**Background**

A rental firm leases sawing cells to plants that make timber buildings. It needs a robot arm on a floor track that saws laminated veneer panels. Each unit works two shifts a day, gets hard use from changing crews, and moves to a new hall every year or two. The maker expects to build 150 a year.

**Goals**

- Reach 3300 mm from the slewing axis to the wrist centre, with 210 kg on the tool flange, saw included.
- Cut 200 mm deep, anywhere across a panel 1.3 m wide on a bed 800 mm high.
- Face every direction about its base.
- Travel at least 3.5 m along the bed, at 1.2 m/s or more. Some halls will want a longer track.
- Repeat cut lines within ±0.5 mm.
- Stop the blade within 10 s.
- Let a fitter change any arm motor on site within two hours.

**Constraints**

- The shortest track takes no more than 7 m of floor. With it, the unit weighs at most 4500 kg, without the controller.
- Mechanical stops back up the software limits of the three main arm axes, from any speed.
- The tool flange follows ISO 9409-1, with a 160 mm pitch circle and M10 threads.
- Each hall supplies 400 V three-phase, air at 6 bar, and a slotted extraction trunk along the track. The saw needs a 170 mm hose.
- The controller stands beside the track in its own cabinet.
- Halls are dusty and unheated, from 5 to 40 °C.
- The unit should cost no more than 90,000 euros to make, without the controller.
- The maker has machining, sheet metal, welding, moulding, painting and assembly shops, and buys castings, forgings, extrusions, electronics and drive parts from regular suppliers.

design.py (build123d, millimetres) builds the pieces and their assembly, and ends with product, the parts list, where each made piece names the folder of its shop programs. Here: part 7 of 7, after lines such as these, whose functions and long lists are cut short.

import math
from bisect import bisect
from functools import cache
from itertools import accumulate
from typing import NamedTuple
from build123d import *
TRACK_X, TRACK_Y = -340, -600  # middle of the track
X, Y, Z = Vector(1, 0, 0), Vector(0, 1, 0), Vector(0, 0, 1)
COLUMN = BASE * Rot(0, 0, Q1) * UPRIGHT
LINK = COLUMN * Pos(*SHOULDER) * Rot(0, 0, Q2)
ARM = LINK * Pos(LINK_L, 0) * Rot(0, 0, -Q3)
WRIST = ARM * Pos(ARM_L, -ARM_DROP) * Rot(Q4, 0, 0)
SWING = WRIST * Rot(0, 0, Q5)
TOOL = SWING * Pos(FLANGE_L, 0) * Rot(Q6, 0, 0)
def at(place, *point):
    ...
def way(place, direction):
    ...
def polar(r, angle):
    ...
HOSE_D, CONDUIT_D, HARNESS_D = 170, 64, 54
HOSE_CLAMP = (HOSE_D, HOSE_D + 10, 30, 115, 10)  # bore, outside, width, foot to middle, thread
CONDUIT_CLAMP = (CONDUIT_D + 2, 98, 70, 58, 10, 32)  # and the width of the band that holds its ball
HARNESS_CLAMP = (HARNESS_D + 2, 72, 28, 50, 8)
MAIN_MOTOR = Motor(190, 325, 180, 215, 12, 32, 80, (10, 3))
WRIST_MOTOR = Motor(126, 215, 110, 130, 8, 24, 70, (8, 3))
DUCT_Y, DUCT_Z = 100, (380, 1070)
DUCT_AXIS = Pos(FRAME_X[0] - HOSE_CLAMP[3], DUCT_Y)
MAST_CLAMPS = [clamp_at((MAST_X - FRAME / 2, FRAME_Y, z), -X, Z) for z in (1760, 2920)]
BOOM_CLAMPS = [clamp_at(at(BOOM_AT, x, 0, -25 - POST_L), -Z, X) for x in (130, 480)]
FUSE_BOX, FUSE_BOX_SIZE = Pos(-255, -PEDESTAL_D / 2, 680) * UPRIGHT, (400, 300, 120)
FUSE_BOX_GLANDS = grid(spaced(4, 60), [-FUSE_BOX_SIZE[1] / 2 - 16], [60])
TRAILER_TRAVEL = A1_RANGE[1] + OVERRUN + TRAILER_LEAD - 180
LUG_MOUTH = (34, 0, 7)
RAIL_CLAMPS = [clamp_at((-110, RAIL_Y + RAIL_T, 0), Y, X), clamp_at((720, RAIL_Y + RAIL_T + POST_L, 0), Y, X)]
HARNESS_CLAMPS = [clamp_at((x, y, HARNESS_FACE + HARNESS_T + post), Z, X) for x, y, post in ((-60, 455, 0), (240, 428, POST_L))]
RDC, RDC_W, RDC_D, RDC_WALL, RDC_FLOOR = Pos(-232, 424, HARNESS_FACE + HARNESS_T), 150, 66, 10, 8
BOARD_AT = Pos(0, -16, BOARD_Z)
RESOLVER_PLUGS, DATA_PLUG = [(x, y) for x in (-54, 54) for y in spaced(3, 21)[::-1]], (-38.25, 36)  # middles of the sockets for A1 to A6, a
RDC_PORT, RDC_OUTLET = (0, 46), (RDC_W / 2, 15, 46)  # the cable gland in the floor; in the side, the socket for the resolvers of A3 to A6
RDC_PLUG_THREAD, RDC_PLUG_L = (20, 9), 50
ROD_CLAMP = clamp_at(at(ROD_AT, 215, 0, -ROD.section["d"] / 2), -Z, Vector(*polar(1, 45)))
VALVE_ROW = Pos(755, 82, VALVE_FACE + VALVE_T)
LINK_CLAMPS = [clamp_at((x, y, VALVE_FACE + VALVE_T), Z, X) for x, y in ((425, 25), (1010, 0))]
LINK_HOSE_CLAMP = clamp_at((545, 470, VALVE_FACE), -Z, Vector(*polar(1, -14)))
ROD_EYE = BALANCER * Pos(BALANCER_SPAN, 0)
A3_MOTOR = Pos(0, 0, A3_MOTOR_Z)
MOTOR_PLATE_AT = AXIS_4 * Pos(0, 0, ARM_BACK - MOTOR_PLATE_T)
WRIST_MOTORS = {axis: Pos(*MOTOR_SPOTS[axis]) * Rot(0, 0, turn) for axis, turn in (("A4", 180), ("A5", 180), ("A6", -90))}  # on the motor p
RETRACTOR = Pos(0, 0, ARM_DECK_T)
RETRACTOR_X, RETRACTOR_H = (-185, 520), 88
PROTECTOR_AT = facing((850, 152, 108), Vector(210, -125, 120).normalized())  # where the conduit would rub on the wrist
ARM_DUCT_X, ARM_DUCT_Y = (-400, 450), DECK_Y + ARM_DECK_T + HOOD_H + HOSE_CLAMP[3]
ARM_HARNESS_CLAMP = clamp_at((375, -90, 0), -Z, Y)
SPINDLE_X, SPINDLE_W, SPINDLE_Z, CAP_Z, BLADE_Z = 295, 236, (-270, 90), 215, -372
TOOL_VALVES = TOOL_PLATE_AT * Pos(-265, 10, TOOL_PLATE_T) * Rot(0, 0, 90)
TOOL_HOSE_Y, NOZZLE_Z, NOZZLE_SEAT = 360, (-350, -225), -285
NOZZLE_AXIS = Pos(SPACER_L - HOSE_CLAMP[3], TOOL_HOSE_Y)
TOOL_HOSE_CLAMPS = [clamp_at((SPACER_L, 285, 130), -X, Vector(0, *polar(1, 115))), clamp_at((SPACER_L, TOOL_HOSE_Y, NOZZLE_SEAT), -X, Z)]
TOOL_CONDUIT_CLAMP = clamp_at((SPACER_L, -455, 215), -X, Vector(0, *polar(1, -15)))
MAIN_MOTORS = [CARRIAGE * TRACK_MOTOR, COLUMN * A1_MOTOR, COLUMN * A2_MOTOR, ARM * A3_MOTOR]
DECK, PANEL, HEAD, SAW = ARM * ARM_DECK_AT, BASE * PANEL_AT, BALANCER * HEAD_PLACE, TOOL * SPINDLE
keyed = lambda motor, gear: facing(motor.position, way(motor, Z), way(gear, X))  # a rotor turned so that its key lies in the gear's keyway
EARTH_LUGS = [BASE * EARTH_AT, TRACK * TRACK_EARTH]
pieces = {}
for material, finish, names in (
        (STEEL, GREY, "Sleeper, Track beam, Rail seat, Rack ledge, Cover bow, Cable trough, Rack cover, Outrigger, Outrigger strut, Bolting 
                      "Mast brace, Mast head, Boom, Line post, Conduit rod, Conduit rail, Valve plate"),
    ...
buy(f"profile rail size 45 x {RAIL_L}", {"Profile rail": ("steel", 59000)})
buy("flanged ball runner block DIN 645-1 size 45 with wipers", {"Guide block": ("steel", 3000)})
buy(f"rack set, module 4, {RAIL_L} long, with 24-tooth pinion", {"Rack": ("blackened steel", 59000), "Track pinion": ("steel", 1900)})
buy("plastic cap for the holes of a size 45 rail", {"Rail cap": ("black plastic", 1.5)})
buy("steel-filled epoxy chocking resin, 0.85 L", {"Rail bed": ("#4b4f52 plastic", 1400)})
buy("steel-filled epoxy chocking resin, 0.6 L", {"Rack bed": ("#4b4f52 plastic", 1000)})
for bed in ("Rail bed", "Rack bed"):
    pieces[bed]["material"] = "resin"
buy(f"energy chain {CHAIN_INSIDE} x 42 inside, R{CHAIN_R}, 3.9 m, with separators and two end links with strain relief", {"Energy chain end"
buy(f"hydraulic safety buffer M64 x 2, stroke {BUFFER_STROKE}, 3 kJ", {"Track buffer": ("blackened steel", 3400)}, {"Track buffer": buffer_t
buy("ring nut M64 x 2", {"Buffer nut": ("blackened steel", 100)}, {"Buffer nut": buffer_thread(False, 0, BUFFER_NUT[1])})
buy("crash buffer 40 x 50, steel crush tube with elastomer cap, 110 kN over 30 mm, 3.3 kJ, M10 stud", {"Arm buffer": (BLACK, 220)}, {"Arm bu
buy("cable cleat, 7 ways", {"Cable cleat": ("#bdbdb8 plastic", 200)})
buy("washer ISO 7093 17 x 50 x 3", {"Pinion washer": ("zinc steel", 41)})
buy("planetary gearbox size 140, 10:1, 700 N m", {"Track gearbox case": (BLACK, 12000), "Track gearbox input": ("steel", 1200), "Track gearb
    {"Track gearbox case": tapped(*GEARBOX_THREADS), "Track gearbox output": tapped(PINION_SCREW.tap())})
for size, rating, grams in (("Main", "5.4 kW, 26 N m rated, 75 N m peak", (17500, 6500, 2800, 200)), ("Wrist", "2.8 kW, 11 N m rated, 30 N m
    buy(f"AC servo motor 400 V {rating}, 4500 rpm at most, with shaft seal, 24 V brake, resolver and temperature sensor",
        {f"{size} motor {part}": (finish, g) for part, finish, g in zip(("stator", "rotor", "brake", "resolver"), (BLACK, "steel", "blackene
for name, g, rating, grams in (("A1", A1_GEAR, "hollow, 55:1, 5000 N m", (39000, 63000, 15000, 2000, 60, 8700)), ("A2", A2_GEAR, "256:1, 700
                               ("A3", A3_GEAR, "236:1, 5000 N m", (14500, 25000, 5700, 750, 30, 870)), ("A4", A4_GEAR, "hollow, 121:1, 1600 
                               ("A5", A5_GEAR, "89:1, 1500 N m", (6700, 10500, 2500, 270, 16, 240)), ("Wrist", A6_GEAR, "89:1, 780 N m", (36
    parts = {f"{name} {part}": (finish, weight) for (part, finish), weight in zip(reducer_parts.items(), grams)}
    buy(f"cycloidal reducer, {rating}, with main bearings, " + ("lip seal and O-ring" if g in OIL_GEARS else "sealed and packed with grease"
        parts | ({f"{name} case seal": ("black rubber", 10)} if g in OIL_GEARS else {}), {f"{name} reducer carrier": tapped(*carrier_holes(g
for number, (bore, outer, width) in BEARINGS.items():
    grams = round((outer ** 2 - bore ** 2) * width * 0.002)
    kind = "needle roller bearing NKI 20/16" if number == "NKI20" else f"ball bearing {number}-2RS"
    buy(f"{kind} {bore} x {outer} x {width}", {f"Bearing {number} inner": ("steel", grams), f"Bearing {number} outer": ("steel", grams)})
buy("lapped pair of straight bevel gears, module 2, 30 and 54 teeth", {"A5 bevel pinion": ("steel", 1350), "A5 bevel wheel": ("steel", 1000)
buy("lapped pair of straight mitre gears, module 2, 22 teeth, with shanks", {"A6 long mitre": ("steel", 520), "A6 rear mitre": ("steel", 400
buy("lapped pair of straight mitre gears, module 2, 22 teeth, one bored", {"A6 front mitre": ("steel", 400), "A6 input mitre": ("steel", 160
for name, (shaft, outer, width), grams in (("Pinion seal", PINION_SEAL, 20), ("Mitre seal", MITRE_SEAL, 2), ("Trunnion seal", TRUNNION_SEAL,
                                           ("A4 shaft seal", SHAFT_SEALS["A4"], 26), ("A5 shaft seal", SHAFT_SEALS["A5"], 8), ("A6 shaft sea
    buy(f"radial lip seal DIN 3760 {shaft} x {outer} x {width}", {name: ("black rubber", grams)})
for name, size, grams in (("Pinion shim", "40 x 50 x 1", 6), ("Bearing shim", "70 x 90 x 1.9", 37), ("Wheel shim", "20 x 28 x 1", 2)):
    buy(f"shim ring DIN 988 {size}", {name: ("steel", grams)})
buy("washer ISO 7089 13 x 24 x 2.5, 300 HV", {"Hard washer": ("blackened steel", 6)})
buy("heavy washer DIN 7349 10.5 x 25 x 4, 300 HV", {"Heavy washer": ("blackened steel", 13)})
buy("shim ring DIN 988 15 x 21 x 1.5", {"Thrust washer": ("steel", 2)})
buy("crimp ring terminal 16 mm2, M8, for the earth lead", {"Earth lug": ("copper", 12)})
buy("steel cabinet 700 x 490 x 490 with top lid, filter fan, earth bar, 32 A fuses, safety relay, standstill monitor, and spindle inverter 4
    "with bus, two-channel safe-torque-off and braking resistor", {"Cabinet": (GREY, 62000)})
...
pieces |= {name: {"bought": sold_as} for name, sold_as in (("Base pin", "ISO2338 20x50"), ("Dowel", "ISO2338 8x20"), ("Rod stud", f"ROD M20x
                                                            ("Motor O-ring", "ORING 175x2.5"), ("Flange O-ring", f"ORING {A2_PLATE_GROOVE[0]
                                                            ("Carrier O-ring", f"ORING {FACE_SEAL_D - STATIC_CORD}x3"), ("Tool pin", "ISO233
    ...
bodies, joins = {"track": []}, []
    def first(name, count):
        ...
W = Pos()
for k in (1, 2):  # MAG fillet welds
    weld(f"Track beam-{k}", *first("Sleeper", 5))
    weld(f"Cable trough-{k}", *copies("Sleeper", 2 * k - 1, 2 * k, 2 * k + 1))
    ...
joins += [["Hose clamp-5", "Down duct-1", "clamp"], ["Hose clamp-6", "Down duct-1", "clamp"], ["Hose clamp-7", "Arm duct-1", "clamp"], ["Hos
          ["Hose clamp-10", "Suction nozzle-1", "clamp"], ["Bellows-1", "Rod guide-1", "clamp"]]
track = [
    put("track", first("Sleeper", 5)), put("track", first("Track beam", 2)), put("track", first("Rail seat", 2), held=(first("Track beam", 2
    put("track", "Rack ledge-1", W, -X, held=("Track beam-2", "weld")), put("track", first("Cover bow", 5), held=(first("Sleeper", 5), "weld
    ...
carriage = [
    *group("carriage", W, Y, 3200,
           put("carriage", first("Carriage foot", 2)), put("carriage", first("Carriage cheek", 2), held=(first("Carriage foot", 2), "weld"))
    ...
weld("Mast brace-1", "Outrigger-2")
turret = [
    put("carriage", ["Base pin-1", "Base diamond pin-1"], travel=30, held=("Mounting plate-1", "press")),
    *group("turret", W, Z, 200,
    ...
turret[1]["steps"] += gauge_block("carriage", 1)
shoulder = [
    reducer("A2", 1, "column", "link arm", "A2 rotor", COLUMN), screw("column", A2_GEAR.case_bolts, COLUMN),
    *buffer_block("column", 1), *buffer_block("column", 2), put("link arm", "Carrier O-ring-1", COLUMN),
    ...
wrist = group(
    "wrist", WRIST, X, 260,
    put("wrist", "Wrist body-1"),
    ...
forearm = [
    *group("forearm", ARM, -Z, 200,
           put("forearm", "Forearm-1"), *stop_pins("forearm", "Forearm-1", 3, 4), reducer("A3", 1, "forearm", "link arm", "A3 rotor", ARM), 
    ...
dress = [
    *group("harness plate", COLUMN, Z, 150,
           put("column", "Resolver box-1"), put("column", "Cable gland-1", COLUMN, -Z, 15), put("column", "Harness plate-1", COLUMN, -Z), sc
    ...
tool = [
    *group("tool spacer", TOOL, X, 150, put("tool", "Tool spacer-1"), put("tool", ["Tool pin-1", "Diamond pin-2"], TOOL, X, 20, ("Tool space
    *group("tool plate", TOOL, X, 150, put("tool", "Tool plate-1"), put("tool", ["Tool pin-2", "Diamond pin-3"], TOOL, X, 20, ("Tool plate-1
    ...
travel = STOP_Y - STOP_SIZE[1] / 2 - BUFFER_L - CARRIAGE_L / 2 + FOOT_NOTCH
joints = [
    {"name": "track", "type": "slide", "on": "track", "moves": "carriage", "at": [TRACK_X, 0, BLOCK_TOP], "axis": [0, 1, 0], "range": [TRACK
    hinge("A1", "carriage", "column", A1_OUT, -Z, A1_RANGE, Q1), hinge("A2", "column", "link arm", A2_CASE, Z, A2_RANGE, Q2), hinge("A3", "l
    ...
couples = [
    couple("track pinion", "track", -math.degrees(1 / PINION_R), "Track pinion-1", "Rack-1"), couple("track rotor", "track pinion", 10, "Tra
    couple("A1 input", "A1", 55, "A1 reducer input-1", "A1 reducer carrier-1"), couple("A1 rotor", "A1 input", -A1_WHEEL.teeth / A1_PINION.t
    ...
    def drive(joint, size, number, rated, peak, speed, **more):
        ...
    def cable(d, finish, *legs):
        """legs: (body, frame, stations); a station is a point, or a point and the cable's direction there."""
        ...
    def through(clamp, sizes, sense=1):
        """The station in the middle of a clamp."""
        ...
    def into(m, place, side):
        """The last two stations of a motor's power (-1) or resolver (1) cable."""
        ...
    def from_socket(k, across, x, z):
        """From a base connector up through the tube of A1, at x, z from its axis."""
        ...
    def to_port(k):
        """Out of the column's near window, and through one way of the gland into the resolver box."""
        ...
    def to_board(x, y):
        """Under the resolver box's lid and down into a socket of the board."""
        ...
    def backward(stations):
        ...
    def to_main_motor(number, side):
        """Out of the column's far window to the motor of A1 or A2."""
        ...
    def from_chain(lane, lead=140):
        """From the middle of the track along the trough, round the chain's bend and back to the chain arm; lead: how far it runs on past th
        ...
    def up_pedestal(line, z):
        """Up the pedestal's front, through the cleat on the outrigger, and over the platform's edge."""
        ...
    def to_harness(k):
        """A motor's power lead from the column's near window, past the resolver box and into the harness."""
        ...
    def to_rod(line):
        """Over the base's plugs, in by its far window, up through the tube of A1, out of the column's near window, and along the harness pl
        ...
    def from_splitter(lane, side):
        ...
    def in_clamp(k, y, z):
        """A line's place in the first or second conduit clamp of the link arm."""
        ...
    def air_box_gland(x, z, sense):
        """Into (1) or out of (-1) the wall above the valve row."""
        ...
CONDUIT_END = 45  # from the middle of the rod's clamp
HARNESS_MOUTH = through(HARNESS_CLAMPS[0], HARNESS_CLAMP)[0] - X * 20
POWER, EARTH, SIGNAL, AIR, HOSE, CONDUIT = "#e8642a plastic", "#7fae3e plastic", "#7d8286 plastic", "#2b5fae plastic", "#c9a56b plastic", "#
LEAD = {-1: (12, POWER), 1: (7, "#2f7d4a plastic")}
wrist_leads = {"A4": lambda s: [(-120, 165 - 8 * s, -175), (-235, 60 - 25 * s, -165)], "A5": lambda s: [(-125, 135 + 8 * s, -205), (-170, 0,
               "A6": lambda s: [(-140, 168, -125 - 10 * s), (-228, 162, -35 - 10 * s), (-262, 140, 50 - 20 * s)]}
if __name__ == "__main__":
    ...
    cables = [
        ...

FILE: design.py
        cable(12, AIR, *from_chain(-12), ("carriage", W, [(-1315, -512, 457), (-1060, -572, 472), (-790, -603, 494), *up_pedestal("air", 1050), (-740, -300, 1090), (-730, -225, 1200), (-630, -140, 1265), (-550, 0, 1265)]),
              *to_rod("air")),
        *[cable(*LEAD[s], *from_chain(58 - 7 * s), ("carriage", W, [((-1262, -408 - 7 * s, 455), X), ((-1212 + 7 * s, -350, 455), Y), (-1230 + 7 * s, 220, 460), *into(MAIN_MOTOR, MAIN_MOTORS[0], s)]))
          for s in LEAD],
        cable(20, POWER, ("carriage", W, [((-900, -330, 530), -Z), ((-900, -402, 456), -Y), (-860, -515, 462), (-720, -560, 485), *up_pedestal("spindle", 1060), (-590, -250, 1050), (-570, -135, 1170), (-562, -40, 1285)]), *to_rod("spindle")),
        cable(12, POWER, ("carriage", W, [((-860, -330, 530), -Z), ((-860, -385, 478), -Y), (-810, -500, 488), (-690, -590, 490), *up_pedestal("encoder", 1080), (-610, -270, 1075), (-560, -160, 1185), (-545, -50, 1303)]), *to_rod("encoder")),
        cable(8, EARTH, ("carriage", W, [((-950, -330, 530), -Z), (-900, -460, 472), (-700, -560, 480), *up_pedestal("earth", 1050), (-520, -300, 1060)]), ("carriage", EARTH_LUGS[0], [(LUG_MOUTH, -X)])),
        cable(12, SIGNAL, ("carriage", W, [((-1000, -330, 530), -Z), (-930, -480, 470), (-600, -625, 472), (-305, -590, 462)]), ("carriage", FUSE_BOX, [(FUSE_BOX_GLANDS[2], Y)])),
        cable(12, SIGNAL, ("carriage", FUSE_BOX, [(FUSE_BOX_GLANDS[0], -Y)]), ("carriage", W, [(-420, -560, 460), *up_pedestal("valves", 1055), (-545, -250, 1045), (-540, -135, 1170), (-535, -40, 1285)]), *to_rod("valves")),
        *[cable(*LEAD[-1], *from_socket(0, 14 * k - 21, 4 + 14 * (k // 2), 8 + 14 * (k % 2)), ("column", COLUMN, to_harness(k))) for k in range(4)],
        cable(13, LEAD[1][1], ("column", COLUMN, [(at(RDC, *RDC_OUTLET) + X * RDC_PLUG_L, X), (HARNESS_MOUTH + Vector(0, -12, -4), X)])),
        cable(5, SIGNAL, *from_socket(1, 0, -22, 14), ("column", COLUMN, [(-60, 490, 20), *to_port(0), (at(RDC, -6, 46, 28), Z), at(RDC, -22, 33, 48), to_board(*DATA_PLUG)])),
        *[cable(*LEAD[-1], *from_socket(0, 70 * n - 105, 26 * n - 39, -20), ("column", COLUMN, [(45, 510 + 20 * n, -12), *to_main_motor(n, -1)])) for n in (1, 2)],
        *[cable(*LEAD[1], ("column", COLUMN, [*backward([*to_port(3 - n), at(RDC, -24, 52 - 22 * n, 58), to_board(*RESOLVER_PLUGS[n - 1])]), (-60, 590 - 15 * n, 45), *to_main_motor(n, 1)]))
          for n in (1, 2)],
        *[cable(4, LEAD[1][1], ("column", COLUMN, [*backward([to_board(x, y)]), (at(RDC * BOARD_AT, x, y, 26) + heading * 16, heading), (at(RDC, *RDC_OUTLET) + Vector(-RDC_PLUG_THREAD[1], *polar(3, 90 * k)), X)]))
          for k, ((x, y), heading) in enumerate(zip(RESOLVER_PLUGS[2:], (X, Y, Y, Y)))],
        cable(HARNESS_D, "#232426 plastic",
              ("column", COLUMN, [(HARNESS_MOUTH, X), *[through(c, HARNESS_CLAMP) for c in HARNESS_CLAMPS], (420, 395, 350), (610, 372, 295)]),
              ("link arm", LINK, [(-40, -25, 268), (130, 0, 266), ((400, 0, 262), X), ((1050, 0, 256), X), (1215, 45, 250), (1355, 35, 285), (1395, -65, 350)]),
              ("forearm", ARM, [(210, 65, 370), (340, 120, 260)]), ("forearm", DECK, [through(ARM_HARNESS_CLAMP, HARNESS_CLAMP), ((375, 54, -50), Y)])),
        *[cable(*LEAD[s], ("forearm", ARM, [from_splitter(3, s), (300, 150 + 16 * s, -215), (130 + 20 * s, 130, -200), *into(MAIN_MOTOR, A3_MOTOR, s)])) for s in LEAD],
        *[cable(*LEAD[s], ("forearm", ARM, [from_splitter(lane, s), (270, 156 + 14 * s, -205 + 12 * lane), (60, 168 + 6 * s, -195 + 18 * lane), *wrist_leads[a](s), *into(WRIST_MOTOR, MOTOR_PLATE_AT * m, s)]))
          for lane, (a, m) in enumerate(WRIST_MOTORS.items()) for s in LEAD],
        cable(CONDUIT_D, CONDUIT, ("column", COLUMN * ROD_CLAMP, [((CONDUIT_CLAMP[3], 0, z), Z) for z in (-CONDUIT_END, CONDUIT_END)]),
              ("column", COLUMN, [(-355, 690, 135), (-260, 840, 25), *[through(c, CONDUIT_CLAMP) for c in RAIL_CLAMPS], (980, 880, 0), (1100, 640, 30), (1105, 440, 110), (1040, 355, 260), (985, 490, 390)]),
              ("link arm", LINK, [(270, -60, 411), through(LINK_CLAMPS[0], CONDUIT_CLAMP)])),
        *[cable(d, POWER, ("link arm", LINK, [in_clamp(0, y, 8), (720, 5 - 2 * y, 408), in_clamp(1, y, 8)])) for d, y in ((20, 12), (12, -14))],
        *[cable(12, finish, ("link arm", LINK, [in_clamp(0, y, -12), air_box_gland(-222 - y, 50, 1)])) for finish, y in ((SIGNAL, 8), (AIR, -8))],
        cable(12, AIR, ("link arm", LINK, [air_box_gland(235, 22, -1), (at(VALVE_ROW, 192, -14, 22), -X)])),
        cable(12, AIR, ("link arm", LINK, [(at(VALVE_ROW, 16, -12, 104), Z), (810, 45, 510), (900, 15, 430), in_clamp(1, -8, -12)])),
        cable(12, SIGNAL, ("link arm", LINK, [air_box_gland(195, 60, -1), ((955, 60, 405), -Y), in_clamp(1, 8, -12)])),
        cable(CONDUIT_D, CONDUIT, ("link arm", LINK, [through(LINK_CLAMPS[1], CONDUIT_CLAMP), (1190, 5, 420), (1360, 60, 425)]),
              ("forearm", ARM, [(-230, 125, 380), (-420, 200, 250), (-440, 270, 80)]), ("forearm", DECK * RETRACTOR, [((x, 0, RETRACTOR_H), X) for x in (RETRACTOR_X[0] - 60, 150, RETRACTOR_X[1])]),
              ("forearm", ARM, [(720, 225, 40), (PROTECTOR_AT.position, way(PROTECTOR_AT, Z)), (930, 110, 150)]), ("tool", TOOL, [(-120, -170, 215), (30, -315, 190), through(TOOL_CONDUIT_CLAMP, CONDUIT_CLAMP, -1)])),
        *[cable(d, finish, ("tool", TOOL, [(at(TOOL_CONDUIT_CLAMP, CONDUIT_CLAMP[3] + x, y, 0), way(TOOL_CONDUIT_CLAMP, -Z)), (155 + x, -560, 270), (245 + x, -470, 300 + y), *end]))
          for d, finish, x, y, end in ((20, POWER, 10, 10, [(240, -260, 230), ((SPINDLE_X - 25, -SPINDLE_W / 2, 150), Y)]), (12, POWER, -14, 10, [(230, -260, 260), ((SPINDLE_X - 25, -SPINDLE_W / 2, 178), Y)]),
                                       (12, AIR, 8, -16, [(350, -340, 200), (at(TOOL_VALVES, 100, 40, 104), -X)]), (12, "#e4e2da plastic", -12, -12, [(370, -270, 180), (at(TOOL_VALVES, 60, -40, 104), -X)]))],
        cable(10, AIR, ("tool", TOOL, [(at(TOOL_VALVES, -20, -40, 104), X), (325, -205, -20), ((SPINDLE_X + 25, -SPINDLE_W / 2, -60), Y)])),
        cable(HOSE_D - 2, HOSE,
              ("carriage", W, [(at(DUCT_AXIS, 0, 0, DUCT_Z[1]), Z), (-1640, 290, 1400), *[through(c, HOSE_CLAMP) for c in MAST_CLAMPS], (-1505, 505, 3550), (-1440, 410, 3920),
                               *[through(c, HOSE_CLAMP) for c in BOOM_CLAMPS], (-640, 280, 3800)]),
              ("column", COLUMN, [(-425, 2130, -160), (-120, 1675, -60), (220, 1385, 60), (530, 1285, 170)]),
              ("link arm", LINK, [through(LINK_HOSE_CLAMP, HOSE_CLAMP), (910, 440, 225), (1220, 465, 245), (1465, 470, 230)]),
              ("forearm", ARM, [((-550, 280, 20), (3, 10, -5)), ((ARM_DUCT_X[0], ARM_DUCT_Y, 0), X)])),
        cable(HOSE_D - 2, HOSE, ("forearm", ARM, [((ARM_DUCT_X[1], ARM_DUCT_Y, 0), X), (650, 420, -10), (890, 230, -55)]), ("wrist", WRIST, [(-160, 110, -210)]), ("swing", SWING, [(135, 260, -190)]),
              ("tool", TOOL, [(15, 90, 330), through(TOOL_HOSE_CLAMPS[0], HOSE_CLAMP, -1), (at(NOZZLE_AXIS, 0, 0, NOZZLE_Z[1]), -Z)]))]

    product = {
        "name": "Six-axis timber-cutting robot on a floor track", "yearly": 150, "pieces": pieces, "bodies": bodies, "joins": joins, "joints": joints, "couples": couples,
        "loops": [{"between": ["rod", "link arm"], "at": list(ROD_EYE.position), "axis": list(way(LINK, Z))}],
        "slings": [["Bellows-1", "barrel", "rod"]],
        "stops": [{"joint": "track", "at": TRACK_Y + travel, "between": ["Carriage foot-1", "Track buffer-1"]}, {"joint": "track", "at": TRACK_Y - travel, "between": ["Carriage foot-1", "Track buffer-2"]},
                  *[{"joint": "trailing stop", "at": side * TRAILER_TRAVEL, "between": ["Trailing stop-1", f"Arm buffer-{k}"]} for k, side in enumerate((-1, 1), 5)]],
        "followers": [{"joint": "trailing stop", "between": ["Trailing stop-1", "Stop dog-1"], "pushed": True}],
        # Rated: motor torque x ratio x efficiency, or the reducer's rating if less; peak: likewise. The balancer's pull comes on top of A2's. The spindle is held to 2000 rpm, 79 m/s at the teeth.
        # The motor of A6 turns with both A4 and A5
        "drives": [drive("track", "Main", 1, 4800, 13000, 1500), drive("A1", "Main", 2, 5000, 12500, 105), drive("A2", "Main", 3, 5650, 16000, 101), drive("A3", "Main", 4, 5000, 12500, 107),
                   drive("A4", "Wrist", 1, 1600, 4000, 136), drive("A5", "Wrist", 2, 1500, 3700, 129, **{"with": "A4"}), drive("A6", "Wrist", 3, 720, 1950, 206, **{"with": "A5"}),
                   {"joint": "spindle", "by": ["Spindle housing-1", "Spindle shaft-1"], "rated": 72, "peak": 100, "speed": 12000}],
        # The 210 kg are all that the flange carries: the saw head as drawn, about 125 kg, is part of them
        "tools": [{"on": "Tool flange-1", "at": list(TOOL.position), "payload_kg": 210}],
        "cables": cables, "order": [*track, *carriage, *turret, *shoulder, *forearm, *dress, *tool],
        "show": [{"move": {"A1": 9, "A2": 13, "A3": 17, "A4": 56, "A5": 1, "A6": 66, "track": 600, "spindle": -720}, "seconds": 1.2},
                 {"move": {"A2": 2, "A4": 60, "A5": -12, "A6": 65, "spindle": -1260}, "seconds": 0.5},
                 {"move": {"track": -1700, "spindle": -3600}, "seconds": 2.2, "steady": True},
                 {"move": {"A2": 13, "A4": 56, "A5": 1, "A6": 66, "spindle": -4050}, "seconds": 0.4},
                 {"move": {"A1": -25, "A2": 18, "A3": -15, "A4": 30, "A5": -25, "A6": -20, "track": -850, "spindle": -4860}, "seconds": 1},
                 {"move": {"A1": 0, "A2": 0, "A3": 0, "A4": 0, "A5": 0, "A6": 0, "track": 0, "spindle": -5400}, "seconds": 1}],
        # The blade runs bare inside the cell's fence, whose gates are part of the stop circuit; the fence is left out
        "stands": False, "mounted": first("Sleeper", 5),
        "spec": {"grams": 3614000, "volts": 400, "mates": [["Tool flange-1", "PCD 160"]], "loads": [{"in": "Balancer barrel-1", "bar": 280}]}}
